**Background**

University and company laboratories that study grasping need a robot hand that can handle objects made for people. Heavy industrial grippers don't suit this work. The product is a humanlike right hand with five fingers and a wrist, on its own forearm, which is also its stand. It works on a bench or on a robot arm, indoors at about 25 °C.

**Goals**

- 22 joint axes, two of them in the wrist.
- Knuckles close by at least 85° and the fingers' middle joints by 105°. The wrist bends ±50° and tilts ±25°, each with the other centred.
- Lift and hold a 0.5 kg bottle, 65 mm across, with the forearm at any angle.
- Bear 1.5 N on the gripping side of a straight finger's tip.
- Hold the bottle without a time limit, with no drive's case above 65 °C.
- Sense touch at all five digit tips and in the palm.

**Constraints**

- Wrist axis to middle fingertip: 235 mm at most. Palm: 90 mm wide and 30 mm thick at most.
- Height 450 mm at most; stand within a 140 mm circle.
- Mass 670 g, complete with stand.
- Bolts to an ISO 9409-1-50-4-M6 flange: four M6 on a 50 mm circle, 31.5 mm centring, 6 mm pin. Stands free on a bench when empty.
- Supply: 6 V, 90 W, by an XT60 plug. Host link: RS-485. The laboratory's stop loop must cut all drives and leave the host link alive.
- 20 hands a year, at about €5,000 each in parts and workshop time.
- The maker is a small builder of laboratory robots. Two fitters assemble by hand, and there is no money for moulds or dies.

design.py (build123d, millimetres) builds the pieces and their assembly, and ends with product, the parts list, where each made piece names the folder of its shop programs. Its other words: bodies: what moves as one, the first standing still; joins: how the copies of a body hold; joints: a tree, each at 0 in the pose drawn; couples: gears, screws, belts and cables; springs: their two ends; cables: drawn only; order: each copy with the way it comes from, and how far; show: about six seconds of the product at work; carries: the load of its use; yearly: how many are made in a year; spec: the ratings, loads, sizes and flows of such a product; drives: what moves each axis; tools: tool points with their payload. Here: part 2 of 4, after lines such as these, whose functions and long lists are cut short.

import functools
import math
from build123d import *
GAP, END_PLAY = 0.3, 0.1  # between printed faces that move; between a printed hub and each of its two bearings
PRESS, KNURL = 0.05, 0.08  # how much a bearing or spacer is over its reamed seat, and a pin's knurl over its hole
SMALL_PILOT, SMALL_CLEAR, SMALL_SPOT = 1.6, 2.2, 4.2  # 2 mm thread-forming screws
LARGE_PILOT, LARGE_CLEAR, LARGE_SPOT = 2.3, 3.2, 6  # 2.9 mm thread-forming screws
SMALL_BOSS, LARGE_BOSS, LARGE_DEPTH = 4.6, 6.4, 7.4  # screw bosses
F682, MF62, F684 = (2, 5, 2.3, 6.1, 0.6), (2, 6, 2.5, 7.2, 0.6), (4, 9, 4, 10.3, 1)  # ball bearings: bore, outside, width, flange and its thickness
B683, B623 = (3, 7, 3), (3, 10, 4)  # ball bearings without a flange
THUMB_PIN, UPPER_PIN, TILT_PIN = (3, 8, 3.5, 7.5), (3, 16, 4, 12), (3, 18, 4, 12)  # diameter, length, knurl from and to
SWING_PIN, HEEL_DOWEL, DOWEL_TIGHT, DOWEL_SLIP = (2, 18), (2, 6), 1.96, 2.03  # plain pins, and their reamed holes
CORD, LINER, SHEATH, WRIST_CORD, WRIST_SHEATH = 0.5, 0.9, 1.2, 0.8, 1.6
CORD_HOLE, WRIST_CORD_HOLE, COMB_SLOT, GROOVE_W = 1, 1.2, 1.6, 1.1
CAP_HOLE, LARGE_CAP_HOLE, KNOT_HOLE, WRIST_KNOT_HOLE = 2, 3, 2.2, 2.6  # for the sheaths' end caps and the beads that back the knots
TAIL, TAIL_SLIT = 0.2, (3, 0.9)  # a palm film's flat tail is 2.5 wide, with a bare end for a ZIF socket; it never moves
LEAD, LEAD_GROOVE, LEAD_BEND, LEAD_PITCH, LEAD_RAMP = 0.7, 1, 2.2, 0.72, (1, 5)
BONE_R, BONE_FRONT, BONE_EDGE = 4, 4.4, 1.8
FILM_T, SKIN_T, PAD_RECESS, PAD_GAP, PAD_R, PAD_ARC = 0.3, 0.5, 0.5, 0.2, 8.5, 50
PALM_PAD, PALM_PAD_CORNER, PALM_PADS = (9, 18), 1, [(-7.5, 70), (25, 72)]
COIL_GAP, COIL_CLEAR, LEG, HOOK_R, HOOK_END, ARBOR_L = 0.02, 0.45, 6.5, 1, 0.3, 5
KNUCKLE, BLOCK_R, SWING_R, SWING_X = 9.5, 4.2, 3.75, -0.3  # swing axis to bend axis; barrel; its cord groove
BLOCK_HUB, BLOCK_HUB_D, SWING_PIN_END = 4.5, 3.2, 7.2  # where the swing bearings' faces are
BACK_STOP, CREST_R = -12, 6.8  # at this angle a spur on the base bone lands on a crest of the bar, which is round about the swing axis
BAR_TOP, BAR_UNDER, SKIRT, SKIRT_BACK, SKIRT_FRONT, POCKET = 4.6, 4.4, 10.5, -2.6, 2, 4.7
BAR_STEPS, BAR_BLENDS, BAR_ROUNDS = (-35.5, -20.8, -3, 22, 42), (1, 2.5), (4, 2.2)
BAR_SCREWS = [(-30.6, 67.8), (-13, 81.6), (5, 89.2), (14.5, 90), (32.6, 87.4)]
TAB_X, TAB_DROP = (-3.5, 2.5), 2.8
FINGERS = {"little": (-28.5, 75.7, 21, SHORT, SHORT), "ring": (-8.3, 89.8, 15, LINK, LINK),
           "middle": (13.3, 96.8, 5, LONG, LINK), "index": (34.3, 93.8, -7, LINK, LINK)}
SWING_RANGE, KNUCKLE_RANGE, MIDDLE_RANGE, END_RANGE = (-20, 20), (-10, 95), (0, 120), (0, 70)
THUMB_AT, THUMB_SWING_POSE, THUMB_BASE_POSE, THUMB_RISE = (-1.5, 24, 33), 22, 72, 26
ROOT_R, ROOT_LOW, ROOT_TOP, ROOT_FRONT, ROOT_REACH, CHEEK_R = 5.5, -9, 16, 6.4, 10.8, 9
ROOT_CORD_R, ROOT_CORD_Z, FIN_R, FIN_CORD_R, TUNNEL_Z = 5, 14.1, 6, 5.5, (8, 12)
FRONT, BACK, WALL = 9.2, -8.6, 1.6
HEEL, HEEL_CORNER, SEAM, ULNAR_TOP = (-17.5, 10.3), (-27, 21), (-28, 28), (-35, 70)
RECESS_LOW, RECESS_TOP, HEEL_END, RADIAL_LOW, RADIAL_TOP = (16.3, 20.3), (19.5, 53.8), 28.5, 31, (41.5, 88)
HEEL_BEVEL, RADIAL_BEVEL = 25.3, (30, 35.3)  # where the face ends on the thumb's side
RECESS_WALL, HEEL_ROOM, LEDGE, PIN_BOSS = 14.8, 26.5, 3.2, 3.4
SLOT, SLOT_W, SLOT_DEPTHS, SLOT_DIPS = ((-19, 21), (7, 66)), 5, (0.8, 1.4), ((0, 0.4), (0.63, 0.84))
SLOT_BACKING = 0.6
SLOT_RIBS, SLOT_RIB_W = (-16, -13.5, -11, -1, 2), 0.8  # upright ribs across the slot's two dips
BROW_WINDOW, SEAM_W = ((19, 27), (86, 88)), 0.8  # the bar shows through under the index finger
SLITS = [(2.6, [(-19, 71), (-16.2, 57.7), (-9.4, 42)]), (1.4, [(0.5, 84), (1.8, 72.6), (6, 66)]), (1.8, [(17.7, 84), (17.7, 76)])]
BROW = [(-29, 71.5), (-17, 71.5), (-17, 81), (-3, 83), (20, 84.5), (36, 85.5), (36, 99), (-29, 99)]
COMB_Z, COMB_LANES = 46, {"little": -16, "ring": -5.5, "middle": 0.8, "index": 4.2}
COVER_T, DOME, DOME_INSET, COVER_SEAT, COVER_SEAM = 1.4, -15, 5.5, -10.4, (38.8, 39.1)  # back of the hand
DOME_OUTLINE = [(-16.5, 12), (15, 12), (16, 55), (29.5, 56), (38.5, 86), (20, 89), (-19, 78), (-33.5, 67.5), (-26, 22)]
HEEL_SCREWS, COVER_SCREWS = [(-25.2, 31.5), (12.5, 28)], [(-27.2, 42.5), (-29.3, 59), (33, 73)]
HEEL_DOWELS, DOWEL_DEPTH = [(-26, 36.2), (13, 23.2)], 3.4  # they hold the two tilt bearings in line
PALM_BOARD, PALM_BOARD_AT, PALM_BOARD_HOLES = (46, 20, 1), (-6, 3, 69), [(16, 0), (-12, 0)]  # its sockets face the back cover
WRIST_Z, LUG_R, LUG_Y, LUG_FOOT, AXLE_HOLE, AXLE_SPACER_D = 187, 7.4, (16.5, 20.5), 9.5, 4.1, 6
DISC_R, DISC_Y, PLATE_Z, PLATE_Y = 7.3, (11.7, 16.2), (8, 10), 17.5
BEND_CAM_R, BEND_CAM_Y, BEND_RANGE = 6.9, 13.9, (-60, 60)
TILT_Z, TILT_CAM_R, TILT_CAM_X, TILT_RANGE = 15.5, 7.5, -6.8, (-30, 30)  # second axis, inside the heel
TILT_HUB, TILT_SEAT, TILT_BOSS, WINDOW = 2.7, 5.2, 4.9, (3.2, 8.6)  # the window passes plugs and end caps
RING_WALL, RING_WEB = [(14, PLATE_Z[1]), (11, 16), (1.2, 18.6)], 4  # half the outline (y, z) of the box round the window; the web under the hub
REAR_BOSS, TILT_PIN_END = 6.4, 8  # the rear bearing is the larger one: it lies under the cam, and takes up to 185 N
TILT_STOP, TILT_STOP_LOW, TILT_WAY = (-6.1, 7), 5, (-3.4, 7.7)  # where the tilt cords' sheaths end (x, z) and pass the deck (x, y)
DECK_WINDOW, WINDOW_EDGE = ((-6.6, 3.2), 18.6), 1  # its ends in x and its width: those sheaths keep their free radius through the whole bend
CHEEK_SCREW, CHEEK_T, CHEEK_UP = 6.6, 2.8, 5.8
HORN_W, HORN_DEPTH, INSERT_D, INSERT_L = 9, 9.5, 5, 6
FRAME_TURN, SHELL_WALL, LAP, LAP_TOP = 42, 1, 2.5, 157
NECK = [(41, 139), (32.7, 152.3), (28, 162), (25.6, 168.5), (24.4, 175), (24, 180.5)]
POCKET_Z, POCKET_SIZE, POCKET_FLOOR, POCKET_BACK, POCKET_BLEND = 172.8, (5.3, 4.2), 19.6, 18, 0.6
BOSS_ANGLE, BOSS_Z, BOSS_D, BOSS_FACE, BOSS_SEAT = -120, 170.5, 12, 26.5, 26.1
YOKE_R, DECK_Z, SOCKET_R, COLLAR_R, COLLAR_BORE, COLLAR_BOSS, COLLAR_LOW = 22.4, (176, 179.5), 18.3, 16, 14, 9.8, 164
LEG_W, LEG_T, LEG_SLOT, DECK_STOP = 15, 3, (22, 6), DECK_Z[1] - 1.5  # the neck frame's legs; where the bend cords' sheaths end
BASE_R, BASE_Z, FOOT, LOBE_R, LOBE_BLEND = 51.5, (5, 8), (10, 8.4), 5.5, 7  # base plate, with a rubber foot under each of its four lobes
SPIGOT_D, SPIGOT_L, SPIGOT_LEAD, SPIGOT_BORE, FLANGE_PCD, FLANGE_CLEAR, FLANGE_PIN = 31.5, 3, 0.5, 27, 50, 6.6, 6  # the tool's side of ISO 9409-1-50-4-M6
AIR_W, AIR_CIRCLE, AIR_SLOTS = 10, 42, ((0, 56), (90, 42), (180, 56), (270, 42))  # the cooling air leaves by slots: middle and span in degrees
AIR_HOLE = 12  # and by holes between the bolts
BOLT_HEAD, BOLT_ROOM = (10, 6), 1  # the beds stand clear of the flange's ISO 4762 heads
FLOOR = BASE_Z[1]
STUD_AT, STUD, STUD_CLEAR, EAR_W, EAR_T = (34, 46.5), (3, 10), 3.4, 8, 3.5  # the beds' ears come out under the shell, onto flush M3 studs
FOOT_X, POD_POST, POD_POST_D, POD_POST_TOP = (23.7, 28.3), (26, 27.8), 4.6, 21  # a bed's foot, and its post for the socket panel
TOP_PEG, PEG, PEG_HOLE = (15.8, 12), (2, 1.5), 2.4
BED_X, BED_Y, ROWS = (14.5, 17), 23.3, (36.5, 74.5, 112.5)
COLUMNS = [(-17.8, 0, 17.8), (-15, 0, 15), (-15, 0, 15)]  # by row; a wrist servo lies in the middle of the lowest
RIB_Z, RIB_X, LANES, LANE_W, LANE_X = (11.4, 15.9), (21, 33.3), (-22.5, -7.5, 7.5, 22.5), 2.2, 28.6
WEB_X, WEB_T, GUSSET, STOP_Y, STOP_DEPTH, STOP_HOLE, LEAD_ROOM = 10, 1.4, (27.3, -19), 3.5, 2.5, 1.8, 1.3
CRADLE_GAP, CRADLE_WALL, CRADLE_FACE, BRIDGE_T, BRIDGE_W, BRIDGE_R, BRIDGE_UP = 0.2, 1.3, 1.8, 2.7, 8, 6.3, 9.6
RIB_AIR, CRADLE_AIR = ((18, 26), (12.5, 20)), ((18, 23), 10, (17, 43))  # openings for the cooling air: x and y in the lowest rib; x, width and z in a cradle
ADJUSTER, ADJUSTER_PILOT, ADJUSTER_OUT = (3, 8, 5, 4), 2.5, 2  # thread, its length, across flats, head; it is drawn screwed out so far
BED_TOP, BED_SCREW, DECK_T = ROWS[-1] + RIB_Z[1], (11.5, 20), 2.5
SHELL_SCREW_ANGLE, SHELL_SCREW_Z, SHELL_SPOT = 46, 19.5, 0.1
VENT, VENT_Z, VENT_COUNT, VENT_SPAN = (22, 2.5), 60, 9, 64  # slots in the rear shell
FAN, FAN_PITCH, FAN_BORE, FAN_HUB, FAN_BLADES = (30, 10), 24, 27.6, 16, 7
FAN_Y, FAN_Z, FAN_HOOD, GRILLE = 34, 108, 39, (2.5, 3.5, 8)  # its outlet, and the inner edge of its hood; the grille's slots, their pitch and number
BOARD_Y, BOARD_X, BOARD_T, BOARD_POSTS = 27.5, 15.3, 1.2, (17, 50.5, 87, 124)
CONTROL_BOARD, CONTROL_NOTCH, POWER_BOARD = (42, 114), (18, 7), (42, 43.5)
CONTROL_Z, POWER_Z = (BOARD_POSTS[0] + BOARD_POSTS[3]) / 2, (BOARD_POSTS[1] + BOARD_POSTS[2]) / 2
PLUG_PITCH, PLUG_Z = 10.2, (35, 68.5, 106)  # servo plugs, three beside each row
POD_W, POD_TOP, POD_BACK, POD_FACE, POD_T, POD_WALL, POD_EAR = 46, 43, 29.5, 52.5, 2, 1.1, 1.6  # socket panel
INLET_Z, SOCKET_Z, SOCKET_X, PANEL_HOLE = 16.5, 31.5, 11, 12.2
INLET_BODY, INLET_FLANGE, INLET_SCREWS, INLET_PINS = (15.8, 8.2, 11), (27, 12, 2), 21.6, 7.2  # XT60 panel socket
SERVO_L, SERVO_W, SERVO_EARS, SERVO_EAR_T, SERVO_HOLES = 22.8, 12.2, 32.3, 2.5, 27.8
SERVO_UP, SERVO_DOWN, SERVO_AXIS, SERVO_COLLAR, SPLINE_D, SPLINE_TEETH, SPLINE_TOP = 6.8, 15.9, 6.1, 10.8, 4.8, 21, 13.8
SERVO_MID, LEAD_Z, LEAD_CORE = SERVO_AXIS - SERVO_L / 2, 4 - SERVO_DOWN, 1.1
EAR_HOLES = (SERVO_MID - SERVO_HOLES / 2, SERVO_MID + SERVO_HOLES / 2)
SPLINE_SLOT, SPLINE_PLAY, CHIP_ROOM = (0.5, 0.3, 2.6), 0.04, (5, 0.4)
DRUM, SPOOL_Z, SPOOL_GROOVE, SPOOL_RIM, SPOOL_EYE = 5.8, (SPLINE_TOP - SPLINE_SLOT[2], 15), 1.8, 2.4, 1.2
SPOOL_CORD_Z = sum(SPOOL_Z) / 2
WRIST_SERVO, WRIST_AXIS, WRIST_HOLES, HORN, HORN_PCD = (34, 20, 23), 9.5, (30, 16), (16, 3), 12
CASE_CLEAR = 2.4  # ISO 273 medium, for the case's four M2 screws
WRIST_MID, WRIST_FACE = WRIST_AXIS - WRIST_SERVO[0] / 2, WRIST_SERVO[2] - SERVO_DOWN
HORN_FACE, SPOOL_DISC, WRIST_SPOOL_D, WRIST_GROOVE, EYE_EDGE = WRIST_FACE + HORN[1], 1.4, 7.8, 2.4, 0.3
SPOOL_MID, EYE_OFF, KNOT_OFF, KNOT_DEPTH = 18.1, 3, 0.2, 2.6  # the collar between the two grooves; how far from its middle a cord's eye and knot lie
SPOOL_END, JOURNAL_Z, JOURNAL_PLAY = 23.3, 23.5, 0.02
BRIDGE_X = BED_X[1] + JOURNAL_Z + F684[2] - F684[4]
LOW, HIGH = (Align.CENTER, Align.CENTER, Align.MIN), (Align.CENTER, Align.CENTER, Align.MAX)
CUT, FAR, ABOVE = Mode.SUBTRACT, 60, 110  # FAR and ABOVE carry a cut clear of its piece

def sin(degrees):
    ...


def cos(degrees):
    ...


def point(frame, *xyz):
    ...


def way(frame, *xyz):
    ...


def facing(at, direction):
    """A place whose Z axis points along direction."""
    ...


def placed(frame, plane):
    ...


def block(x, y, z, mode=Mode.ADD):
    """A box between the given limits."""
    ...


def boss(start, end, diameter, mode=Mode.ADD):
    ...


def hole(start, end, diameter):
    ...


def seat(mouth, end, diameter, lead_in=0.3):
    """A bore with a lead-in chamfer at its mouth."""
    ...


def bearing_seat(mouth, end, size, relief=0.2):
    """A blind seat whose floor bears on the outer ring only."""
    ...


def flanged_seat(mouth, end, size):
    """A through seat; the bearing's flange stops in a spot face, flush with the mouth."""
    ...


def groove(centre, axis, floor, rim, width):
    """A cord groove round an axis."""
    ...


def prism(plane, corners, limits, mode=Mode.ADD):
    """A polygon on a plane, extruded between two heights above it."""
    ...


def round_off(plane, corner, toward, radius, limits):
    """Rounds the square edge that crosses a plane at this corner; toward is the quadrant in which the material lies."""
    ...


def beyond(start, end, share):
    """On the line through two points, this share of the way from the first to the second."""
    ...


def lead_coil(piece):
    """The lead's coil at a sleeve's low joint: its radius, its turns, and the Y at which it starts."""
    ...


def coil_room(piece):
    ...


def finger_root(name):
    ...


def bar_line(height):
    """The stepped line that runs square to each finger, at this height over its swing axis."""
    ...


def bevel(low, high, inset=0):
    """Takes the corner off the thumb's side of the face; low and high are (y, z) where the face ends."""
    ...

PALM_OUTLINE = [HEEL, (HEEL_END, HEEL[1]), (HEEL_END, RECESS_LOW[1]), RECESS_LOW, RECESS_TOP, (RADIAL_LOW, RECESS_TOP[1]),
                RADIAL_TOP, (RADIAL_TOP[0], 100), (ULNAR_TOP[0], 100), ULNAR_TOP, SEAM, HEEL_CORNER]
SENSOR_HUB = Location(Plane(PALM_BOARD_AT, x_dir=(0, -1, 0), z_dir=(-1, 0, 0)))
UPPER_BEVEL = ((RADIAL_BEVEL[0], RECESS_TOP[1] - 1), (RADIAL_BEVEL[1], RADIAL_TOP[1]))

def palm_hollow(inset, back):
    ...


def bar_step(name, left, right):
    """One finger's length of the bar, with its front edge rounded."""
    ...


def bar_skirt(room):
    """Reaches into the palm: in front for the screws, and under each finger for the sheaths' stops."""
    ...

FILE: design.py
def make_knuckle_bar():
    skirt_room, pocket, low = palm_hollow(WALL + 0.2, SKIRT_BACK), BLOCK_HUB + F682[4], bar_line(-BAR_UNDER)[0][1]
    spring_room, (lead_radius, turns, start) = coil_room("Knuckle spring"), lead_coil("Base sleeve")
    coils = [(SWING_RANGE[0], BONE_R + ARBOR_L + 1, spring_room), (SWING_RANGE[1], start - turns * LEAD_PITCH - LEAD, lead_radius + LEAD)]
    with BuildPart() as part:
        for name, left, right in zip(FINGERS, BAR_STEPS, BAR_STEPS[1:]):
            add(bar_step(name, left, right))
        with BuildSketch(Plane.YZ.offset(BACK)) as outline:
            Polygon(*bar_line(-BAR_UNDER), *bar_line(BAR_TOP)[::-1], align=None)
            for corners, radius in ((bar_line(BAR_TOP)[1:-1], BAR_BLENDS[0]), (bar_line(BAR_TOP)[::7], BAR_BLENDS[1])):
                fillet([outline.vertices().sort_by_distance((*corner, 0))[0] for corner in corners], radius)
        extrude(amount=FRONT - BACK, mode=Mode.INTERSECT)
        bevel((RADIAL_BEVEL[1], RADIAL_TOP[1] - 2), (RADIAL_BEVEL[1], ABOVE))
        block(TAB_X, (BAR_STEPS[0], ULNAR_TOP[0] + 2.5), (low - TAB_DROP, low + 2))
        add(bar_skirt(skirt_room))
        for name in FINGERS:
            root = finger_root(name)
            side = placed(root, Plane.YZ)
            prism(side, [(-POCKET, -POCKET), (POCKET, -POCKET), (POCKET, 0), (6.6, 5.2), (-6.6, 5.2), (-POCKET, 0)], (-pocket, pocket), CUT)
            prism(side, [(0, -1.2), (6.1, -1.2), (7.8, 3), (7.8, 5.2), (0, 5.2)], (-pocket, -1.3), CUT)
            prism(side, [(0, BAR_TOP), (12, BAR_TOP), (15.2, 13), (0, 13)], (-FAR, spring_room), CUT)
            for lean, reach, radius in coils:  # room for spring and lead as the finger swings
                hole(*[point(root * Rot(lean, 0, 0), 0, y, KNUCKLE) for y in (0, reach)], 2 * radius)
            with BuildSketch(side.offset(BACK)):  # the back stop's crest
                Circle(CREST_R)
                Rectangle(FAR, 2 * F682[1] - BAR_TOP, mode=CUT)
                Rectangle(FAR, FAR, align=(Align.CENTER, Align.MAX), mode=CUT)
            extrude(amount=-BACK - pocket)
            with Locations(root):
                block((1.5, 3.4), (-5.6, -2), (-SKIRT - 3, 0), CUT)  # ways for the sheaths and the lead
                block((-pocket, -2), (-5.2, -1), (-SKIRT - 3, 0), CUT)
            for y in (-SWING_R, SWING_R):
                hole(point(root, SWING_X, y, -SKIRT - 3), point(root, SWING_X, y, -POCKET - 2), CAP_HOLE)
                hole(point(root, SWING_X, y, -SKIRT), point(root, SWING_X, y, 0), CORD_HOLE)
            for mouth, end in ((pocket, SWING_PIN_END + 0.5), (-pocket, BACK)):  # both flanges lie in the pocket, and take the grip's thrust
                seat(point(root, mouth, 0, 0), point(root, end, 0, 0), F682[1] - PRESS)
        for x, inward in ((FRONT, -1), (BACK, 1)):
            round_off(Plane.XY, (x, BAR_STEPS[0]), (inward, 1), BAR_ROUNDS[1], (low - 1, 90))
        for y, z in BAR_SCREWS:
            hole((FRONT, y, z), (FRONT - 6.6, y, z), SMALL_PILOT)
    return part.part


def make_palm():
    inside, (pin_x, pin_y, pin_z) = FRONT - WALL, THUMB_AT
    hollow = palm_hollow(WALL, BACK - 1)
    with BuildPart() as part:
        prism(Plane.YZ, PALM_OUTLINE, (BACK, FRONT))
        add(hollow, mode=CUT)
        with BuildSketch(Plane.YZ.offset(inside)):  # the heel is open below, for the wrist ring
            with Locations((0, TILT_Z)):
                Circle(HEEL_ROOM)
            Polygon((-FAR, 0), (FAR, 0), (FAR, RECESS_LOW[1] - 1.8), (22.5, RECESS_LOW[1] - 1.8), (20, RECESS_LOW[1] - 0.2), (RECESS_WALL, RECESS_LOW[1] - 0.2),
                    (RECESS_WALL, 30), (-FAR, 30), align=None, mode=Mode.INTERSECT)
            Polygon((0, 0), (FAR, 0), (FAR, RECESS_LOW[1] - 1.8), (0, RECESS_LOW[1] - 1.8), align=None)
        extrude(amount=-FAR, mode=CUT)
        block((-FAR, inside), (RECESS_WALL + WALL, 25), (RECESS_LOW[1], RECESS_TOP[1]), CUT)
        shelf = [(inside, RECESS_WALL), (inside, 17.8), (-2, HEEL_END), (BACK, HEEL_END), (BACK, RECESS_WALL)]  # under the thumb
        prism(Plane.XY, shelf, (RECESS_LOW[1] - 0.2, pin_z + ROOT_LOW - 0.8))
        for ledge, face, inward in ((RECESS_LOW[1], pin_z + ROOT_LOW, 1), (RECESS_TOP[1], pin_z + ROOT_TOP, -1)):  # the thumb's pins
            boss((pin_x, pin_y, ledge), (pin_x, pin_y, face - inward * 0.4), 2 * PIN_BOSS)
            boss((pin_x, pin_y, ledge), (pin_x, pin_y, face), 4.4)
        hole((pin_x, pin_y, 0), (pin_x, pin_y, FAR), THUMB_PIN[0])
        cord_z = pin_z + ROOT_CORD_Z
        block((BACK, inside), (RECESS_WALL - 2, RECESS_WALL), (cord_z - 1.8, cord_z + 1.8))
        for x in (pin_x - ROOT_CORD_R, pin_x + ROOT_CORD_R):
            hole((x, 10, cord_z), (x, RECESS_WALL, cord_z), CAP_HOLE)
            hole((x, 10, cord_z), (x, 17, cord_z), CORD_HOLE)
        block((-5, 2), (10, 17), (pin_z + 3, pin_z + TUNNEL_Z[1]), CUT)
        prism(Plane.YZ, bar_line(-BAR_UNDER) + [(BAR_STEPS[-1], ABOVE), (BAR_STEPS[0], ABOVE)], (-FAR, FAR), CUT)
        low = bar_line(-BAR_UNDER)[0][1]
        block((TAB_X[0] - 0.2, TAB_X[1] + 0.2), (-FAR, ULNAR_TOP[0] + 3), (low - TAB_DROP - 0.2, 90), CUT)
        bevel((HEEL_BEVEL, HEEL[1] - 1), (HEEL_BEVEL + 0.5, RECESS_LOW[1] + 1))
        bevel(*UPPER_BEVEL)
        bevel(UPPER_BEVEL[1], (RADIAL_BEVEL[1], ABOVE))
        block((-FAR, inside + SEAM_W), (-FAR, SEAM[0] + 0.7), (SEAM[1] - SEAM_W / 2, SEAM[1] + SEAM_W / 2), CUT)
        seam_floor = [(y + 0.7, z) for y, z in (HEEL_CORNER, SEAM)]
        prism(Plane.YZ, [*seam_floor, (-FAR, SEAM[1]), (-FAR, HEEL_CORNER[1])], (inside, inside + SEAM_W), CUT)
        start, end = Vector(SLOT[0]), Vector(SLOT[1])
        with BuildSketch(Plane.YZ.offset(inside)):
            SlotArc(Edge.make_line(start, end), SLOT_W + 1.6)
        extrude(amount=-SLOT_BACKING)
        with BuildSketch(Plane.YZ.offset(FRONT)):
            SlotArc(Edge.make_line(start, end), SLOT_W)
        extrude(amount=-SLOT_DEPTHS[0], mode=CUT)
        with BuildSketch(Plane.YZ.offset(FRONT)):
            for first, last in SLOT_DIPS:
                SlotArc(Edge.make_line(start + (end - start) * first, start + (end - start) * last), SLOT_W - 0.8)
            with Locations(*[(y, 0) for y in SLOT_RIBS]):
                Rectangle(SLOT_RIB_W, 2 * ABOVE, mode=CUT)
        extrude(amount=-SLOT_DEPTHS[1], mode=CUT)
        with BuildSketch(Plane.YZ.offset(FRONT)):
            SlotArc(Edge.make_line(start + (end - start) * 0.97, end), SLOT_W - 0.8)
            for width, line in SLITS:
                SlotArc(Edge.make_three_point_arc(*line) if len(line) == 3 else Edge.make_line(*line), width)
        extrude(amount=-WALL - SLOT_BACKING, mode=CUT)
        with BuildSketch(Plane.YZ.offset(FRONT)):
            Polygon(*BROW, align=None)
            with Locations(*BAR_SCREWS):
                Circle(2.6, mode=CUT)
        extrude(amount=-0.5, mode=CUT)
        block((inside, FRONT), *BROW_WINDOW, CUT)
        for y, z in BAR_SCREWS:
            hole((FRONT, y, z), (inside, y, z), SMALL_CLEAR)
        block((-4.5, inside), (SEAM[0] - 2, COMB_LANES["index"] + 1.8), (COMB_Z - 1, COMB_Z + 1))  # sheath comb
        for y in COMB_LANES.values():
            block((-FAR, 3.2), (y - COMB_SLOT / 2, y + COMB_SLOT / 2), (COMB_Z - 2, COMB_Z + 2), CUT)
        boss((TILT_SEAT, 0, TILT_Z), (inside, 0, TILT_Z), 2 * TILT_BOSS)
        bearing_seat((TILT_SEAT, 0, TILT_Z), (TILT_SEAT + B683[2], 0, TILT_Z), B683)
        for y, z in HEEL_SCREWS + COVER_SCREWS:
            boss((BACK, y, z), (-1, y, z), 5.2)
            hole((BACK, y, z), (-1.6, y, z), SMALL_PILOT)
        for y, z in HEEL_DOWELS:
            boss((BACK, y, z), (BACK + DOWEL_DEPTH + 2, y, z), SMALL_BOSS)
            seat((BACK, y, z), (BACK + DOWEL_DEPTH + 2, y, z), DOWEL_TIGHT)
        for at in PALM_BOARD_HOLES:  # posts for the board
            boss(point(SENSOR_HUB, *at, 0), point(SENSOR_HUB, *at, PALM_BOARD_AT[0] - inside), SMALL_BOSS)
            hole(point(SENSOR_HUB, *at, 0), point(SENSOR_HUB, *at, -6), SMALL_PILOT)
        for y, z in PALM_PADS:  # recesses for the touch pads, and slits for their tails
            half, low = PALM_PAD[0] / 2 + PAD_GAP, z - PALM_PAD[1] / 2 - PAD_GAP
            block((FRONT - PAD_RECESS, FRONT), (y - half, y + half), (low, 2 * z - low), CUT)
            block((inside, FRONT), (y - TAIL_SLIT[0] / 2, y + TAIL_SLIT[0] / 2), (low - TAIL_SLIT[1] + PAD_GAP, low + PAD_GAP), CUT)
    return part.part


def palm_pad(low, high):
    """A flat layer between two heights over the floor of its recess."""
    with BuildPart() as part:
        with BuildSketch(Plane.XY.offset(low)):
            RectangleRounded(*PALM_PAD, PALM_PAD_CORNER)
        extrude(amount=high - low)
    return part.part


def make_palm_skin():
    return palm_pad(FILM_T, FILM_T + SKIN_T)


def dome(x, inset):
    return Plane.YZ.offset(x) * Face(Wire.make_polygon(DOME_OUTLINE).offset_2d(-inset, Kind.INTERSECTION))


@functools.cache
def back_of_hand():
    """Heel plate and back cover, before the seam parts them."""
    outside = BACK - COVER_T
    with BuildPart() as part:
        prism(Plane.YZ, PALM_OUTLINE, (outside, BACK))
        prism(Plane.YZ, [(-FAR, 52), (-21, 78.5), (20, 91), (FAR, 88), (FAR, ABOVE), (-FAR, ABOVE)], (-FAR, FAR), CUT)
        chamfer(part.faces().sort_by(Axis.X)[0].edges(), 0.9)
        loft([dome(outside, 0.2), dome(DOME, DOME_INSET)], ruled=True)
        loft([dome(outside, 2.6), dome(DOME + WALL, DOME_INSET + 0.8)], ruled=True, mode=CUT)
        extrude(dome(outside, 2.6), COVER_T, dir=(1, 0, 0), mode=CUT)
        with BuildSketch(Plane.YZ.offset(outside - 1)):
            Polygon((-12, 13), (12, 13), (12, 25), (-12, 25), align=None)
        extrude(amount=COVER_T + 1)
        block((DOME + 1, BACK), (-10, 10), (17.5, 25))
        with BuildSketch(Plane.YZ.offset(BACK)):
            with Locations((0, TILT_Z)):
                Circle(TILT_CAM_R + 0.5)
            Polygon((-10, 0), (10, 0), (10, TILT_Z - 1.2), (-10, TILT_Z - 1.2), align=None, mode=CUT)
        extrude(amount=-TILT_SEAT - BACK)
        boss((outside - 1, 0, TILT_Z), (-TILT_SEAT, 0, TILT_Z), 2 * REAR_BOSS)
        groove((TILT_CAM_X, 0, TILT_Z), (1, 0, 0), TILT_CAM_R - WRIST_CORD / 2, TILT_CAM_R + 1, CORD_HOLE)
        hole((-TILT_SEAT, 0, TILT_Z + TILT_CAM_R - 0.2), (BACK, 0, TILT_Z + TILT_CAM_R - 0.2), WRIST_KNOT_HOLE)
        bearing_seat((-TILT_SEAT, 0, TILT_Z), (-TILT_SEAT - B623[2], 0, TILT_Z), B623, TILT_PIN[1] - TILT_PIN_END - TILT_SEAT - B623[2] + 0.2)
        for y, z in HEEL_SCREWS + COVER_SCREWS:
            boss((COVER_SEAT - 0.4, y, z), (BACK, y, z), 5.6)
            hole((COVER_SEAT, y, z), (-FAR, y, z), SMALL_SPOT)
            hole((BACK, y, z), (-FAR, y, z), SMALL_CLEAR)
        for y, z in HEEL_DOWELS:
            boss((BACK - 3, y, z), (BACK, y, z), SMALL_BOSS)
            seat((BACK, y, z), (-FAR, y, z), DOWEL_SLIP)
    return part.part


def make_heel_plate():
    """Carries the rear tilt bearing and the tilt cam, and stays on when the hand is opened."""
    with BuildPart() as part:
        add(back_of_hand())
        split(bisect_by=Plane.XY.offset(COVER_SEAM[0]), keep=Keep.BOTTOM)
    return part.part


def make_back_cover():
    """Comes off by itself, and lays the palm board's sockets and the sheaths open."""
    with BuildPart() as part:
        add(back_of_hand())
        split(bisect_by=Plane.XY.offset(COVER_SEAM[1]), keep=Keep.TOP)
    return part.part


# Wrist

HEEL_X = (BACK + GAP, FRONT - WALL - SLOT_BACKING - GAP)  # what turns inside the heel stays between these
HEEL_SLOPE = (Vector(0, *HEEL_CORNER) - Vector(0, *HEEL)).normalized()
CHEEK = Location(Plane(Vector(sum(HEEL_X) / 2, *HEEL) + HEEL_SLOPE * CHEEK_SCREW, x_dir=(1, 0, 0), z_dir=Vector(1, 0, 0).cross(HEEL_SLOPE)))


def make_wrist_ring():
    """The open cross of the wrist: bend bearings below, tilt shaft above, sheaths through the middle."""
    with BuildPart() as part:
        for side in (-1, 1):
            with BuildSketch(Plane.XZ.offset(side * DISC_Y[0])):
                Circle(DISC_R)
                Rectangle(2 * DISC_R - 0.4, PLATE_Z[0], align=(Align.CENTER, Align.MIN))
            extrude(amount=side * (DISC_Y[1] - DISC_Y[0]))
        block(HEEL_X, (-PLATE_Y, PLATE_Y), PLATE_Z)
        prism(Plane.YZ, RING_WALL + [(-y, z) for y, z in reversed(RING_WALL)], HEEL_X)  # takes the bend's torque from the cam to the hub
        block((-WINDOW[0], WINDOW[0]), (-WINDOW[1], WINDOW[1]), (0, FAR), CUT)
        block((-WINDOW[0], WINDOW[0]), (-RING_WEB / 2, RING_WEB / 2), (PLATE_Z[0], TILT_Z))
        block((-FAR, GAP - TILT_SEAT), (-WINDOW[1], WINDOW[1]), (PLATE_Z[1], FAR), CUT)  # room for the tilt cam and its cords
        hole((FAR, 0, TILT_Z), (TILT_SEAT - GAP, 0, TILT_Z), 2 * (TILT_BOSS + GAP))
        hole((-FAR, 0, TILT_Z), (GAP - TILT_SEAT, 0, TILT_Z), 2 * (REAR_BOSS + GAP))
        boss((GAP - TILT_SEAT, 0, TILT_Z), (TILT_SEAT - GAP, 0, TILT_Z), 2 * TILT_HUB)
        boss((END_PLAY - TILT_SEAT, 0, TILT_Z), (TILT_SEAT - END_PLAY, 0, TILT_Z), 4.4)
        horn = [point(CHEEK, 0, y, z) for y, z in ((-CHEEK_SCREW, -CHEEK_T), (4.5, -CHEEK_T), (4.5, -HORN_DEPTH), (-CHEEK_SCREW, -HORN_DEPTH))]
        corners = [(p.Y, p.Z) for p in horn] + [(horn[3].Y, PLATE_Z[1]), (horn[0].Y, PLATE_Z[1])]
        prism(Plane.YZ, corners, (CHEEK.position.X - HORN_W / 2, CHEEK.position.X + HORN_W / 2))
        seat(point(CHEEK, 0, 0, -CHEEK_T), point(CHEEK, 0, 0, -HORN_DEPTH - 1), INSERT_D)  # M4 heat-set insert
        seat((END_PLAY - TILT_SEAT, 0, TILT_Z), (FAR, 0, TILT_Z), TILT_PIN[0])
        for side in (-1, 1):
            flanged_seat((0, side * DISC_Y[1], 0), (0, 0, 0), F684)
            block((HEEL_X[0], -WINDOW[0]), (side * (TILT_CAM_R - 2.5), side * DISC_Y[0]), (TILT_STOP_LOW, PLATE_Z[0]))  # sheath stop
            stop, out = Vector(TILT_STOP[0], side * TILT_CAM_R, TILT_STOP[1]), Vector(TILT_CAM_X, side * TILT_CAM_R, PLATE_Z[1])
            hole((stop.X, stop.Y, 0), stop, LARGE_CAP_HOLE)
            hole(beyond(stop, out, -0.2), beyond(stop, out, 1.2), WRIST_CORD_HOLE)
        with BuildSketch(Plane.XZ.offset(-BEND_CAM_Y)):  # the bend cords' groove is open to the outside all round, right up to the plate
            Rectangle(FAR, 2 * PLATE_Z[0])
            Circle(BEND_CAM_R - WRIST_CORD / 2, mode=CUT)
        extrude(amount=WRIST_CORD_HOLE / 2, both=True, mode=CUT)
        hole((0, BEND_CAM_Y, BEND_CAM_R - 0.6), (0, BEND_CAM_Y, FAR), WRIST_KNOT_HOLE)
    return part.part


def make_heel_cheek():
    """Closes the heel on the little finger's side; the palm tilts over it."""
    half = (HEEL_X[1] - HEEL_X[0]) / 2
    with BuildPart() as part:
        block((-half, half), (-CHEEK_SCREW, CHEEK_UP), (-CHEEK_T, 0))
        for side in (-1, 1):
            block((side * (HORN_W / 2 + 0.2), side * (HORN_W / 2 + 1.6)), (-3, 4), (-CHEEK_T - 1.5, -CHEEK_T))
        CounterSinkHole(2.15, 4.55, counter_sink_angle=90)  # M4
    return part.part


FRAME = Rot(0, 0, FRAME_TURN)
BOSS = Rot(0, 0, BOSS_ANGLE) * Pos(0, 0, BOSS_Z)

def make_wrist_yoke():
    window_x, window_w = DECK_WINDOW
    with BuildPart() as part:
        for side in (-1, 1):
            with BuildSketch(Plane.XZ.offset(side * LUG_Y[0])):
                with Locations((0, WRIST_Z)):
                    Circle(LUG_R)
                Polygon((-LUG_FOOT, DECK_Z[1]), (LUG_FOOT, DECK_Z[1]), (LUG_R - 0.4, WRIST_Z - 2), (0.4 - LUG_R, WRIST_Z - 2), align=None)
            extrude(amount=side * (LUG_Y[1] - LUG_Y[0]))
        boss((0, 0, 0), (0, 0, WRIST_Z + 10), 2 * YOKE_R, Mode.INTERSECT)
        boss((0, 0, DECK_Z[0]), (0, 0, DECK_Z[1]), 2 * YOKE_R)
        boss((0, 0, COLLAR_LOW + 2), (0, 0, DECK_Z[0]), 2 * SOCKET_R)
        with Locations(BOSS * Pos(COLLAR_R - 2, 0, 0) * Rot(0, 90, 0)):
            Cylinder(BOSS_D / 2, BOSS_FACE - COLLAR_R + 2, align=LOW)
        chamfer(part.faces().sort_by(Axis((0, 0, 0), way(BOSS, 1, 0, 0)))[-1].edges(), 1)
        seat((0, 0, COLLAR_LOW + 2), (0, 0, DECK_Z[0]), 2 * COLLAR_R + 0.2, 0.5)
        hole((0, 0, 0), (0, 0, COLLAR_LOW + 2), 2 * COLLAR_R + 1.2)
        hole(BOSS.position, point(BOSS, FAR, 0, 0), LARGE_CLEAR)
        hole(point(BOSS, BOSS_SEAT, 0, 0), point(BOSS, FAR, 0, 0), LARGE_SPOT)
        for side in (-1, 1):
            seat((0, side * LUG_Y[1], WRIST_Z), (0, 0, WRIST_Z), AXLE_SPACER_D - PRESS)
            with BuildSketch(placed(FRAME, Plane.XZ).offset(side * POCKET_BACK)):  # the shells' bosses sit here
                with Locations((0, POCKET_Z)):
                    Ellipse(POCKET_SIZE[0] + 1.6, POCKET_SIZE[1] + 1.6)
            extrude(amount=side * 5, mode=CUT)
            hole((side * BEND_CAM_R, BEND_CAM_Y, 0), (side * BEND_CAM_R, BEND_CAM_Y, DECK_STOP), LARGE_CAP_HOLE)
            hole((side * BEND_CAM_R, BEND_CAM_Y, 0), (side * BEND_CAM_R, BEND_CAM_Y, DECK_Z[1]), WRIST_CORD_HOLE)
        hole(point(FRAME, 0, -FAR, POCKET_Z), point(FRAME, 0, FAR, POCKET_Z), LARGE_CLEAR)
        with BuildSketch(Plane.XY.offset(DECK_Z[0])):
            with Locations((sum(window_x) / 2, 0)):
                RectangleRounded(window_x[1] - window_x[0], window_w, 1.5)
        extrude(amount=DECK_Z[1] - DECK_Z[0], mode=CUT)
        fillet(part.edges().filter_by(Plane.XY).filter_by(lambda e: math.hypot(e.center().X, e.center().Y) < COLLAR_BORE - 2), WINDOW_EDGE)
    return part.part


# Forearm


def shell_radius(z):
    return BASE_R + (NECK[0][0] - BASE_R) * (z - FLOOR) / (NECK[0][1] - FLOOR)


SHELL_LEAN = math.degrees(math.atan2(BASE_R - NECK[0][0], NECK[0][1] - FLOOR))


def shell_screw(angle):
    """On the shell's outside, with Z square to it."""
    return Rot(0, 0, angle) * Pos(shell_radius(SHELL_SCREW_Z), 0, SHELL_SCREW_Z) * Rot(0, 90 - SHELL_LEAN, 0)


@functools.cache
def forearm(inset):
    """The forearm's body, this far inside its skin."""
    lean = [math.atan2(a[0] - b[0], b[1] - a[1]) for a, b in zip([NECK[0], *NECK[:-1]], [*NECK[1:], NECK[-1]])]
    neck = [(NECK[0][0] - inset, NECK[0][1] - inset * 0.3), *[(r - inset / math.cos(a), z) for (r, z), a in zip(NECK[1:], lean[1:])]]
    with BuildPart() as part:
        with BuildSketch(Plane.XZ):
            with BuildLine():
                Polyline(neck[-1], (0, neck[-1][1]), (0, FLOOR), (BASE_R - inset, FLOOR), neck[0])
                Spline(*neck)
            make_face()
        revolve(axis=Axis.Z)
    return part.part


FAN_SEAT = Location(Plane((0, FAN_Y, FAN_Z), x_dir=(-1, 0, 0), z_dir=(0, 1, 0)))
FAN_SCREWS = [(side * FAN_PITCH / 2, side * FAN_PITCH / 2) for side in (-1, 1)]


def fan_hood():
    """Holds the fan behind a grille, and keeps its air from turning back."""
    room, inside, (slot, pitch, count) = FAN[0] + 2 * GAP, POD_FACE - FAN_Y - SHELL_WALL, GRILLE
    with BuildSketch(Plane(FAN_SEAT).offset(FAN_HOOD - FAN_Y)) as walls:
        RectangleRounded(room + 2 * SHELL_WALL, room + 2 * SHELL_WALL, 2 + SHELL_WALL)
    extrude(walls.sketch, POD_FACE - FAN_HOOD)
    with BuildSketch(Plane(FAN_SEAT)) as hollow:
        RectangleRounded(room, room, 2)
    extrude(hollow.sketch, inside, mode=CUT)
    with BuildSketch(Plane(FAN_SEAT).offset(inside)) as grille:
        with GridLocations(pitch, 0, count, 1):
            Rectangle(slot, FAN[0])
        Circle(FAN[0] / 2 - 0.5, mode=Mode.INTERSECT)
    extrude(grille.sketch, SHELL_WALL, mode=CUT)
    for at in FAN_SCREWS:
        boss(point(FAN_SEAT, *at, FAN[1]), point(FAN_SEAT, *at, inside + SHELL_WALL), LARGE_BOSS + 0.6)
        hole(point(FAN_SEAT, *at, FAN[1]), point(FAN_SEAT, *at, FAN[1] + LARGE_DEPTH), LARGE_PILOT)


def shell_half(side):
    """The forearm's shell parts along its sides, so that it closes round the wired frame."""
    skin, midway, room, lap_out, lap_in = [forearm(inset) for inset in (0, SHELL_WALL / 2, SHELL_WALL, SHELL_WALL + 0.2, 2 * SHELL_WALL)]
    with BuildPart() as lap:  # behind each seam, on the rear half
        add(midway - lap_in)
        block((-FAR, FAR), (0.2, LAP), (FLOOR, LAP_TOP), Mode.INTERSECT)
        add(lap_out - lap_in)
        block((-FAR, FAR), (-LAP, LAP), (FLOOR, LAP_TOP), Mode.INTERSECT)
    with BuildPart() as rim:
        block((-FAR, -YOKE_R / 3), (-FAR, 0), (DECK_Z[0] - 1, NECK[-1][1]))
        add(midway, mode=Mode.INTERSECT)
        hole((0, 0, 0), (0, 0, WRIST_Z), 2 * YOKE_R + 0.4)
    with BuildPart() as part:
        with BuildSketch(Plane.XZ.offset(-side * POCKET_BACK)):
            with Locations((0, POCKET_Z)):
                Ellipse(POCKET_SIZE[0] + 1.4, POCKET_SIZE[1] + 1.4)
        extrude(amount=-side * 15)
        add(midway, mode=Mode.INTERSECT)
        add(skin - room)
        block((-FAR, FAR), (0, -side * FAR), (0, 200), CUT)
        with BuildSketch(Plane.XZ.offset(-side * POCKET_FLOOR)):
            with Locations((0, POCKET_Z)):
                Ellipse(*POCKET_SIZE)
        extrude(amount=-side * 15, mode=CUT)
        fillet(part.faces().filter_by(GeomType.EXTRUSION).sort_by_distance((0, side * POCKET_FLOOR, POCKET_Z))[0].edges()
               .filter_by(lambda e: side * e.center().Y > POCKET_FLOOR + 3.5 and e.length > 10), POCKET_BLEND)
        hole((0, 0, POCKET_Z), (0, side * FAR, POCKET_Z), LARGE_CLEAR)
        for angle in (SHELL_SCREW_ANGLE, 180 - SHELL_SCREW_ANGLE):
            at = shell_screw(side * angle)
            hole(point(at, 0, 0, -5), point(at, 0, 0, 5), LARGE_CLEAR)
            hole(point(at, 0, 0, -SHELL_SPOT), point(at, 0, 0, 5), LARGE_SPOT)
        for x in (-STUD_AT[0], STUD_AT[0]):  # for the beds' ears; the shell comes off over their studs and nuts
            block((x - EAR_W / 2 - GAP, x + EAR_W / 2 + GAP), (0, side * FAR), (0, BASE_Z[0] + STUD[1] + GAP), CUT)
        if side > 0:  # the fan's hood, a row of vents and the socket panel's window
            add(lap.part)
            fan_hood()
            with BuildSketch(*[Plane.XZ.rotated((0, 0, 180 + VENT_SPAN * (k / (VENT_COUNT - 1) - 0.5))).offset(FAR / 2) for k in range(VENT_COUNT)]):
                with Locations((0, VENT_Z)):
                    SlotOverall(*VENT, rotation=90)
            extrude(amount=FAR / 2, mode=CUT)
            block((-POD_W / 2 - GAP, POD_W / 2 + GAP), (0, FAR), (0, POD_TOP + GAP), CUT)
        else:  # the opening round the yoke's boss runs out to the seam; the rim above it is thicker, and lies close on the deck
            at = FRAME.inverse() * BOSS
            add(rim.part)
            hole(at.position, point(at, FAR, 0, 0), BOSS_D + 2 * GAP)
            block((-FAR, 0), (point(at, BOSS_FACE - 2, 0, 0).Y, 0), (BOSS_Z - BOSS_D / 2 - GAP, BOSS_Z + BOSS_D / 2 + GAP), CUT)
    return part.part


def make_front_shell():
    return shell_half(-1)


def make_rear_shell():
    return shell_half(1)


def bed_foot(side):
    """Stands round the head of a flange bolt, runs out in an ear, and carries the bosses for socket panel and shell."""
    (x, y), wall, head = POD_POST, WRIST_SERVO[1] / 2 + CRADLE_GAP, FLOOR + BOLT_HEAD[1] + BOLT_ROOM
    at, room, (stud_x, stud_y) = shell_screw(side * SHELL_SCREW_ANGLE), forearm(SHELL_WALL), STUD_AT
    near, far, behind = stud_x - EAR_W / 2, stud_x + EAR_W / 2, FOOT_X[0] + 2
    with BuildPart() as foot:
        boss(point(at, 0, 0, -8.5), at.position, LARGE_BOSS)
        with Locations(Rot(0, 0, side * SHELL_SCREW_ANGLE)):
            block((math.hypot(x, y), BASE_R - 2), (-1.5, 1.5), (FLOOR, SHELL_SCREW_Z - 2))
        add(room, mode=Mode.INTERSECT)
        boss((x, side * y, FLOOR), (x, side * y, POD_POST_TOP), POD_POST_D)
        block(FOOT_X, (side * wall, side * y), (FLOOR, head - 0.2))
        block((BOARD_X - 2, x), (side * FOOT_X[0], side * behind), (FLOOR, head - 2))
        block((BOARD_X - 2, BED_X[1]), (side * FOOT_X[0], side * behind), (FLOOR, BOARD_POSTS[0]))
        ear = [(x, y - 4), (FOOT_X[1], y - 4), (far, y + 8), (far, stud_y), (near, stud_y), (near, y + 8), (x, y)]
        prism(Plane.XY, [(u, side * v) for u, v in ear], (FLOOR, FLOOR + EAR_T))
        boss((stud_x, side * stud_y, FLOOR), (stud_x, side * stud_y, FLOOR + EAR_T), EAR_W)
        seat((stud_x, side * stud_y, FLOOR), (stud_x, side * stud_y, FLOOR + EAR_T), STUD_CLEAR)
        hole((x, side * y, POD_POST_TOP), (x, side * y, POD_POST_TOP - 6), SMALL_PILOT)
        hole(point(at, 0, 0, -10.4), at.position, LARGE_PILOT)
    return foot.part


def wrist_cradle():
    """The wrist servo comes in from behind and is screwed to the face; a bridge in front carries the bearing of its spool."""
    z, half, face, bridge = ROWS[0], WRIST_SERVO[1] / 2 + CRADLE_GAP, BED_X[1] + WRIST_FACE, BRIDGE_X
    under = z - HORN[0] / 2 - 0.5
    block((WEB_X, face + CRADLE_FACE), (-half - CRADLE_WALL, half + CRADLE_WALL), (FLOOR, z + RIB_Z[0]))
    block((0, face), (-half, half), (FLOOR, z + WRIST_AXIS + CRADLE_GAP), CUT)
    block(CRADLE_AIR[0], (-half - CRADLE_WALL, half + CRADLE_WALL), CRADLE_AIR[2], CUT)
    block((face, face + CRADLE_FACE), (-CRADLE_AIR[1] / 2, CRADLE_AIR[1] / 2), (FLOOR + 3, under - 4), CUT)
    block((bridge - BRIDGE_T, bridge), (-BRIDGE_W / 2, BRIDGE_W / 2), (under - 1.6, z + RIB_Z[1]))
    block((face, bridge), (-BRIDGE_W / 2, BRIDGE_W / 2), (under - 1.6, under))
    block((face, bridge), (-BRIDGE_R, BRIDGE_R), (z + BRIDGE_UP, z + RIB_Z[1]))
    boss((bridge - BRIDGE_T, 0, z), (bridge, 0, z), 2 * BRIDGE_R)
    seat((bridge, 0, z), (face, 0, z), F684[1] - PRESS)
    hole((face, 0, z), (face + CRADLE_FACE, 0, z), HORN[0] + 0.6)
    for up, y in WRIST_SCREWS:
        hole((face, y, z + up), (face + CRADLE_FACE, y, z + up), CASE_CLEAR)


WRIST_SCREWS = [(WRIST_MID + up * WRIST_HOLES[0] / 2, side * WRIST_HOLES[1] / 2) for up in (-1, 1) for side in (-1, 1)]
HORN_SCREWS = [(HORN_PCD / 2 * cos(a), HORN_PCD / 2 * sin(a)) for a in range(0, 360, 90)]
MICRO_SEATS = [(y, z) for z, columns in zip(ROWS, COLUMNS) for y in columns if y or z != ROWS[0]]


def wrist_cord_z(side):
    """Where a wrist cord leaves its spool, one turn from its eye."""
    return SPOOL_MID - side * (EYE_OFF + WRIST_CORD)


def sheath_stops(side):
    return [(BED_X[1] + z, y + side * STOP_Y, row + RIB_Z[1]) for z, y, row in [(wrist_cord_z(side), 0, ROWS[0]), *[(SPOOL_CORD_Z, *at) for at in MICRO_SEATS]]]


def make_servo_bed():
    """Nine servos in three rows, with a rib of sheath stops over each row, on gussets and webs that take the cords' pull."""
    (inner, face), feet = BED_X, [bed_foot(side) for side in (-1, 1)]
    ears = [(y, z + ear) for y, z in MICRO_SEATS for ear in EAR_HOLES]
    with BuildPart() as part:
        block(BED_X, (-BED_Y, BED_Y), (FLOOR + BOLT_HEAD[1] + BOLT_ROOM, BED_TOP))
        reach = COLUMNS[0][-1] + STOP_Y + 3
        prism(Plane.XY, [(WEB_X, -BED_Y), (RIB_X[0], -BED_Y), (RIB_X[1] - 6, -reach), (RIB_X[1], -reach),
                         (RIB_X[1], reach), (RIB_X[1] - 6, reach), (RIB_X[0], BED_Y), (WEB_X, BED_Y)], [ROWS[0] + z for z in RIB_Z])
        for side in (-1, 1):
            block(RIB_AIR[0], [side * y for y in RIB_AIR[1]], [ROWS[0] + z for z in RIB_Z], CUT)
            block((WEB_X, inner), [side * y for y in (RIB_AIR[1][0], BED_Y - WEB_T)], [ROWS[0] + z for z in RIB_Z], CUT)
        wrist_cradle()
        for y in (WEB_T / 2 - BED_Y, *LANES[1:3], BED_Y - WEB_T / 2):
            block((WEB_X, inner), (y - WEB_T / 2, y + WEB_T / 2), (ROWS[0] + RIB_Z[1], BED_TOP))
            for z in ROWS[1:]:
                gusset = [(face, z + GUSSET[1]), (GUSSET[0], z + RIB_Z[0]), (GUSSET[0], z + RIB_Z[1]), (face, z + RIB_Z[1])]
                prism(Plane.XZ, gusset, (-y - WEB_T / 2, -y + WEB_T / 2))
        for z in ROWS[1:]:
            with BuildSketch(Plane.XY.offset(z + RIB_Z[0])):
                with Locations((sum(RIB_X) / 2, 0)):
                    Rectangle(RIB_X[1] - RIB_X[0], 2 * BED_Y)
                with Locations(*[(RIB_X[1], y) for y in LANES]):  # sheaths from the rows below are laid in from the front
                    Rectangle(2 * (RIB_X[1] - GUSSET[0]), LANE_W, mode=CUT)
            extrude(amount=RIB_Z[1] - RIB_Z[0])
        with BuildSketch(Plane.YZ.offset(inner)):
            with Locations(*ears):
                Circle(2.2)
        extrude(amount=-3.2)
        add(feet)
        for side in (-1, 1):
            x, y = BED_SCREW[0], side * BED_SCREW[1]
            boss((x, y, BED_TOP), (x, y, BED_TOP - LARGE_DEPTH), LARGE_BOSS)
            block((x, inner), (y - side, side * BED_Y), (BED_TOP - LARGE_DEPTH, BED_TOP))
            hole((x, y, BED_TOP), (x, y, BED_TOP - LARGE_DEPTH), LARGE_PILOT)
            boss((TOP_PEG[0], side * TOP_PEG[1], BED_TOP), (TOP_PEG[0], side * TOP_PEG[1], BED_TOP + PEG[1]), PEG[0])
            for z in BOARD_POSTS:
                boss((BOARD_X, side * (BOARD_Y - 6.5), z), (BOARD_X, side * BOARD_Y, z), SMALL_BOSS)
                hole((BOARD_X, side * (BOARD_Y - 5.6), z), (BOARD_X, side * BOARD_Y, z), SMALL_PILOT)
        with BuildSketch(Plane.YZ.offset(face)):
            with Locations(*[(y, z + SERVO_MID) for y, z in MICRO_SEATS]):
                Rectangle(SERVO_W + 0.4, SERVO_EARS + 0.4)
        extrude(amount=SERVO_EAR_T, mode=CUT)
        with BuildSketch(Plane.YZ.offset(face)):
            with Locations(*[(y, z + SERVO_MID) for y, z in MICRO_SEATS]):
                Rectangle(SERVO_W + 0.4, SERVO_L + LEAD_ROOM)  # the lead goes through beside the case
            with Locations(*ears):
                Circle(SMALL_PILOT / 2)
        extrude(amount=-10, mode=CUT)
        with Locations(*sheath_stops(-1)):
            CounterBoreHole(STOP_HOLE / 2, LARGE_CAP_HOLE / 2, STOP_DEPTH, RIB_Z[1] - BRIDGE_UP)
        with Locations(*sheath_stops(1)):  # for the adjuster, where a servo pulls two cords
            Cylinder(ADJUSTER_PILOT / 2, RIB_Z[1] - BRIDGE_UP, align=HIGH, mode=CUT)
    return part.part


def four_ways(x, y):
    return [(sx * x, sy * y) for sx in (-1, 1) for sy in (-1, 1)]


def make_neck_frame():
    """Ties the beds together and carries the yoke on two legs."""
    deck, hand = BED_TOP + DECK_T, FRAME.inverse()
    radial = [(hand * BOSS, 1), *[(Pos(0, 0, POCKET_Z) * Rot(0, 0, 90), side) for side in (-1, 1)]]
    ways = [point(hand, side * BEND_CAM_R, BEND_CAM_Y, COLLAR_LOW) for side in (-1, 1)]
    with BuildPart() as part:
        with BuildSketch(Plane.XZ):
            Polygon((BED_Y - LEG_T, deck), (BED_Y, deck), (COLLAR_R, COLLAR_LOW), (COLLAR_R, DECK_Z[0] - 0.5), (COLLAR_R - 0.5, DECK_Z[0]),
                    (COLLAR_BORE, DECK_Z[0]), (COLLAR_BORE, COLLAR_LOW + 2), (COLLAR_R - LEG_T, COLLAR_LOW), align=None)
        revolve(axis=Axis.Z)
        for side in (-1, 1):
            block((side * LEG_W / 2, side * FAR), (-FAR, FAR), (0, COLLAR_LOW - 0.5), CUT)
        with BuildSketch(Plane.XZ):
            with Locations((0, (deck + COLLAR_LOW) / 2)):
                SlotOverall(*LEG_SLOT, rotation=90)
        extrude(amount=FAR, both=True, mode=CUT)
        with BuildSketch(Plane.XY.offset(COLLAR_LOW)):
            with Locations(*[(at.X, at.Y) for at in ways]):
                Circle(LARGE_CAP_HOLE / 2 + 1.4)
            Circle(COLLAR_R - 1, mode=Mode.INTERSECT)
        extrude(amount=DECK_Z[0] - COLLAR_LOW)
        for place, side in radial:
            boss(point(place, side * COLLAR_BOSS, 0, 0), point(place, side * (COLLAR_R - 1), 0, 0), LARGE_BOSS - 0.4)
        with BuildSketch(Plane.XY.offset(BED_TOP)):
            RectangleRounded(2 * BED_X[1] + 2, 2 * BED_Y + 1, 3)
            RectangleRounded(26, 31, 5, mode=CUT)
            with Locations(*four_ways(*BED_SCREW)):
                Circle(LARGE_CLEAR / 2, mode=CUT)
            with Locations(*four_ways(*TOP_PEG)):
                Circle(PEG_HOLE / 2, mode=CUT)
        extrude(amount=DECK_T)
        for place, side in radial:
            hole(place.position, point(place, side * FAR, 0, 0), LARGE_PILOT)
        for at in ways:
            hole((at.X, at.Y, deck + 7), (at.X, at.Y, DECK_Z[0]), LARGE_CAP_HOLE)
    return part.part


def on_circle(radius, count, first):
    return [(radius * cos(first + 360 * k / count), radius * sin(first + 360 * k / count)) for k in range(count)]


BASE_HOLES = {STUD[0]: four_ways(*STUD_AT), FLANGE_CLEAR: on_circle(FLANGE_PCD / 2, 4, 45), AIR_HOLE: on_circle(FLANGE_PCD / 2, 4, 0)[1:]}  # by diameter


def base_outline():
    with BuildSketch() as outline:
        Circle(BASE_R)
        for at in four_ways(*STUD_AT):
            SlotArc(Edge.make_line(Vector(at) / 2, at), 2 * LOBE_R)
        fillet(outline.vertices().filter_by(lambda corner: abs(Vector(corner).length - BASE_R) < 0.01 and abs(corner.Y) > 1), LOBE_BLEND)
    return outline.sketch


def make_base_plate():
    """An adapter, which is bolted by itself to an ISO 9409-1-50-4-M6 flange from above. The finished forearm is then set on its four studs, and the nuts go on
    from above, outside the shell. Nothing but the spigot stands on its underside within 105 mm; on a wider face the feet are left off."""
    (low, top), outline = BASE_Z, base_outline()
    with BuildPart() as part:
        extrude(Plane.XY.offset(low) * outline, top - low)
        boss((0, 0, low), (0, 0, low - SPIGOT_L), SPIGOT_D)
        chamfer(part.edges().sort_by(Axis.Z)[0], SPIGOT_LEAD)
        hole((0, 0, 0), (0, 0, top), SPIGOT_BORE)
        hole((FLANGE_PCD / 2, 0, low), (FLANGE_PCD / 2, 0, top), FLANGE_PIN)
        for diameter, places in BASE_HOLES.items():
            with Locations(*[(x, y, top) for x, y in places]):
                Hole(diameter / 2)
        with BuildSketch(Plane.XY.offset(low)):
            for middle, span in AIR_SLOTS:
                SlotArc(Edge.make_circle(AIR_CIRCLE, start_angle=middle - span / 2, end_angle=middle + span / 2), AIR_W)
        extrude(amount=top - low, mode=CUT)
    return part.part


def make_socket_panel():
    """Carries inlet, data socket and button through the rear shell; its two ears sit on bosses of the beds."""
    half, inside, low = POD_W / 2, POD_FACE - POD_T, FLOOR + GAP
    with BuildPart() as part:
        block((-half, half), (POD_BACK, POD_FACE), (low, POD_TOP))
        chamfer(part.faces().sort_by(Axis.Y)[-1].edges(), 0.6)
        block((POD_WALL - half, half - POD_WALL), (0, inside), (low + POD_WALL, POD_TOP - POD_WALL), CUT)
        prism(Plane.YZ, [(0, POD_POST_TOP + 2.5), (POD_BACK, POD_POST_TOP + 2.5), (40, POD_TOP), (0, POD_TOP)], (-FAR, FAR), CUT)
        block((POD_WALL - half, half - POD_WALL), (0, 40), (0, POD_TOP), CUT)
        for side in (-1, 1):
            x, y = side * POD_POST[0], POD_POST[1]
            ear = [(x, y), (x + side * POD_POST_D / 2, y + 1), (side * half, y + 13), (side * (half - POD_WALL), y + 13), (side * (half - POD_WALL), POD_BACK)]
            prism(Plane.XY, ear, (POD_POST_TOP, POD_POST_TOP + POD_EAR))
            boss((x, y, POD_POST_TOP - 0.8), (x, y, POD_POST_TOP + POD_EAR), POD_POST_D + 2.2)
            hole((x, y, 0), (x, y, POD_POST_TOP), POD_POST_D + 0.4)
            hole((x, y, 0), (x, y, FAR), SMALL_CLEAR)
            hole((side * SOCKET_X, inside, SOCKET_Z), (side * SOCKET_X, FAR, SOCKET_Z), PANEL_HOLE)
            boss((side * INLET_SCREWS / 2, inside - 2.6, INLET_Z), (side * INLET_SCREWS / 2, inside, INLET_Z), SMALL_BOSS)
            hole((side * INLET_SCREWS / 2, inside - 2.6, INLET_Z), (side * INLET_SCREWS / 2, FAR, INLET_Z), SMALL_PILOT)
        block((-FAR, FAR), (0, COLUMNS[0][-1] + SERVO_W / 2 + GAP), (0, FAR), CUT)  # clears the servos
        with Locations((0, POD_FACE, INLET_Z)):
            Box(INLET_BODY[0] + 0.4, 10, INLET_BODY[1] + 0.4, mode=CUT)
    return part.part


def spline_socket():
    with BuildSketch() as socket:
        Circle((SPLINE_D + SPLINE_PLAY) / 2)
        with PolarLocations(SPLINE_D / 2, SPLINE_TEETH):
            Rectangle(SPLINE_SLOT[0] - SPLINE_PLAY, SPLINE_SLOT[1] - SPLINE_PLAY, mode=CUT)
    return socket.sketch


SPOOL_EYES = [(0, side * (DRUM / 2 + SPOOL_EYE)) for side in (-1, 1)]


def make_spool():
    """Its web is screwed down on the end of the servo's 21-tooth spline; each cord comes up through an eye and is knotted on the flange."""
    socket = spline_socket()
    with BuildPart() as part:
        boss((0, 0, SPOOL_Z[0]), (0, 0, SPOOL_Z[1]), DRUM + 2 * SPOOL_RIM)
        groove((0, 0, SPOOL_CORD_Z), (0, 0, 1), DRUM / 2, DRUM / 2 + SPOOL_RIM + 0.1, SPOOL_GROOVE)
        extrude(socket, SPLINE_TOP, mode=CUT)
        hole((0, 0, SPLINE_TOP - CHIP_ROOM[1]), (0, 0, SPLINE_TOP), CHIP_ROOM[0])  # for the broach's chips
        hole((0, 0, 0), (0, 0, FAR), SMALL_CLEAR)
        for x, y in SPOOL_EYES:
            hole((x, y, 0), (x, y, FAR), CORD_HOLE)
    return part.part


def wrist_eye(side):
    """The two ends of a wrist cord's way through its spool: the eye on the drum, and the mouth of the knot's pocket in the collar."""
    return Vector(0, -side * DRUM / 2, SPOOL_MID - side * EYE_OFF), Vector(0, side * WRIST_SPOOL_D / 2, SPOOL_MID + side * KNOT_OFF)


def wrist_groove(side):
    return SPOOL_MID - side * (EYE_OFF + WRIST_CORD / 2)


def make_wrist_spool():
    """A disc on the servo's horn, a groove for each cord, and a journal. A cord has one whole turn on the drum at mid-range, and never less than 235 degrees;
    it goes through the core by an eye of its own, and its knot lies sunk in the collar, where no cord runs."""
    journal, end = F684[0] - JOURNAL_PLAY, JOURNAL_Z + F684[2]
    with BuildPart() as part:
        boss((0, 0, HORN_FACE), (0, 0, HORN_FACE + SPOOL_DISC), HORN[0])
        boss((0, 0, HORN_FACE), (0, 0, SPOOL_END), WRIST_SPOOL_D)
        boss((0, 0, SPOOL_END), (0, 0, end), journal)
        chamfer(part.edges().sort_by(Axis.Z)[-1], 0.3)
        for side in (-1, 1):
            groove((0, 0, wrist_groove(side)), (0, 0, 1), DRUM / 2, WRIST_SPOOL_D, WRIST_GROOVE)
        for side in (-1, 1):
            eye, mouth = wrist_eye(side)
            along = (mouth - eye).normalized()
            hole(eye - along * 2, eye, WRIST_CORD_HOLE + 2 * EYE_EDGE)
            seat(eye, mouth, WRIST_CORD_HOLE, EYE_EDGE)
            hole(mouth + along, mouth - along * KNOT_DEPTH, WRIST_KNOT_HOLE)
            with Locations(facing(mouth - along * KNOT_DEPTH, -along)):  # the drill's point
                Cone(WRIST_KNOT_HOLE / 2, 0, 0.3 * WRIST_KNOT_HOLE, align=LOW, mode=CUT)
        for x, y in HORN_SCREWS:
            hole((x, y, 0), (x, y, FAR), SMALL_CLEAR)
    return part.part


def board_holes(posts, centre):
    return [(side * BOARD_X, z - centre) for z in posts for side in (-1, 1)]


CONTROL_HOLES, POWER_HOLES = board_holes(BOARD_POSTS[::3], CONTROL_Z), board_holes(BOARD_POSTS[1:3], POWER_Z)
SERVO_PLUGS = {(bed, row, column): ((1, -1)[bed], z + (column - 1) * PLUG_PITCH - CONTROL_Z)
               for bed in (0, 1) for row, z in enumerate(PLUG_Z) for column in range(3)}
CONTROL_PORTS = {"servo power": (0, 35.5), "link": (0, 24.5), "palm": (0, 17.5)}
POWER_PORTS = {"inlet": (0, -15), "servo power": (0, 15), "link": (-15.5, 7.6), "host": (-15.5, -7.2), "button": (15.5, -8), "fan": (17, 9.5)}
SOCKET_ROW, TAIL_ROW = 6.6, 7.4  # the palm board's plug and ZIF sockets lie along its upper and lower edge
PALM_PORTS = {"palm 2": (-19.2, TAIL_ROW), "index": (-12.6, SOCKET_ROW), "middle": (-4.6, SOCKET_ROW), "palm 1": (2, TAIL_ROW),
              **{name: (x, -SOCKET_ROW) for name, x in (("thumb", -7), ("wrist", 1), ("ring", 9), ("little", 17))}}


def board(size, thickness, holes, notch=None):
    with BuildPart() as part:
        with BuildSketch():
            RectangleRounded(size[0], size[1], 2)
            if notch:
                with Locations((0, size[1] / 2)):
                    RectangleRounded(notch[0], 2 * notch[1], 2, mode=CUT)
            with Locations(*holes):
                Circle(SMALL_CLEAR / 2, mode=CUT)
        extrude(amount=thickness)
    return part.part


def make_control_board():
    return board(CONTROL_BOARD, BOARD_T, CONTROL_HOLES, CONTROL_NOTCH)


def make_power_board():
    return board(POWER_BOARD, BOARD_T, POWER_HOLES)


def make_palm_board():
    return board(PALM_BOARD, PALM_BOARD[2], PALM_BOARD_HOLES)
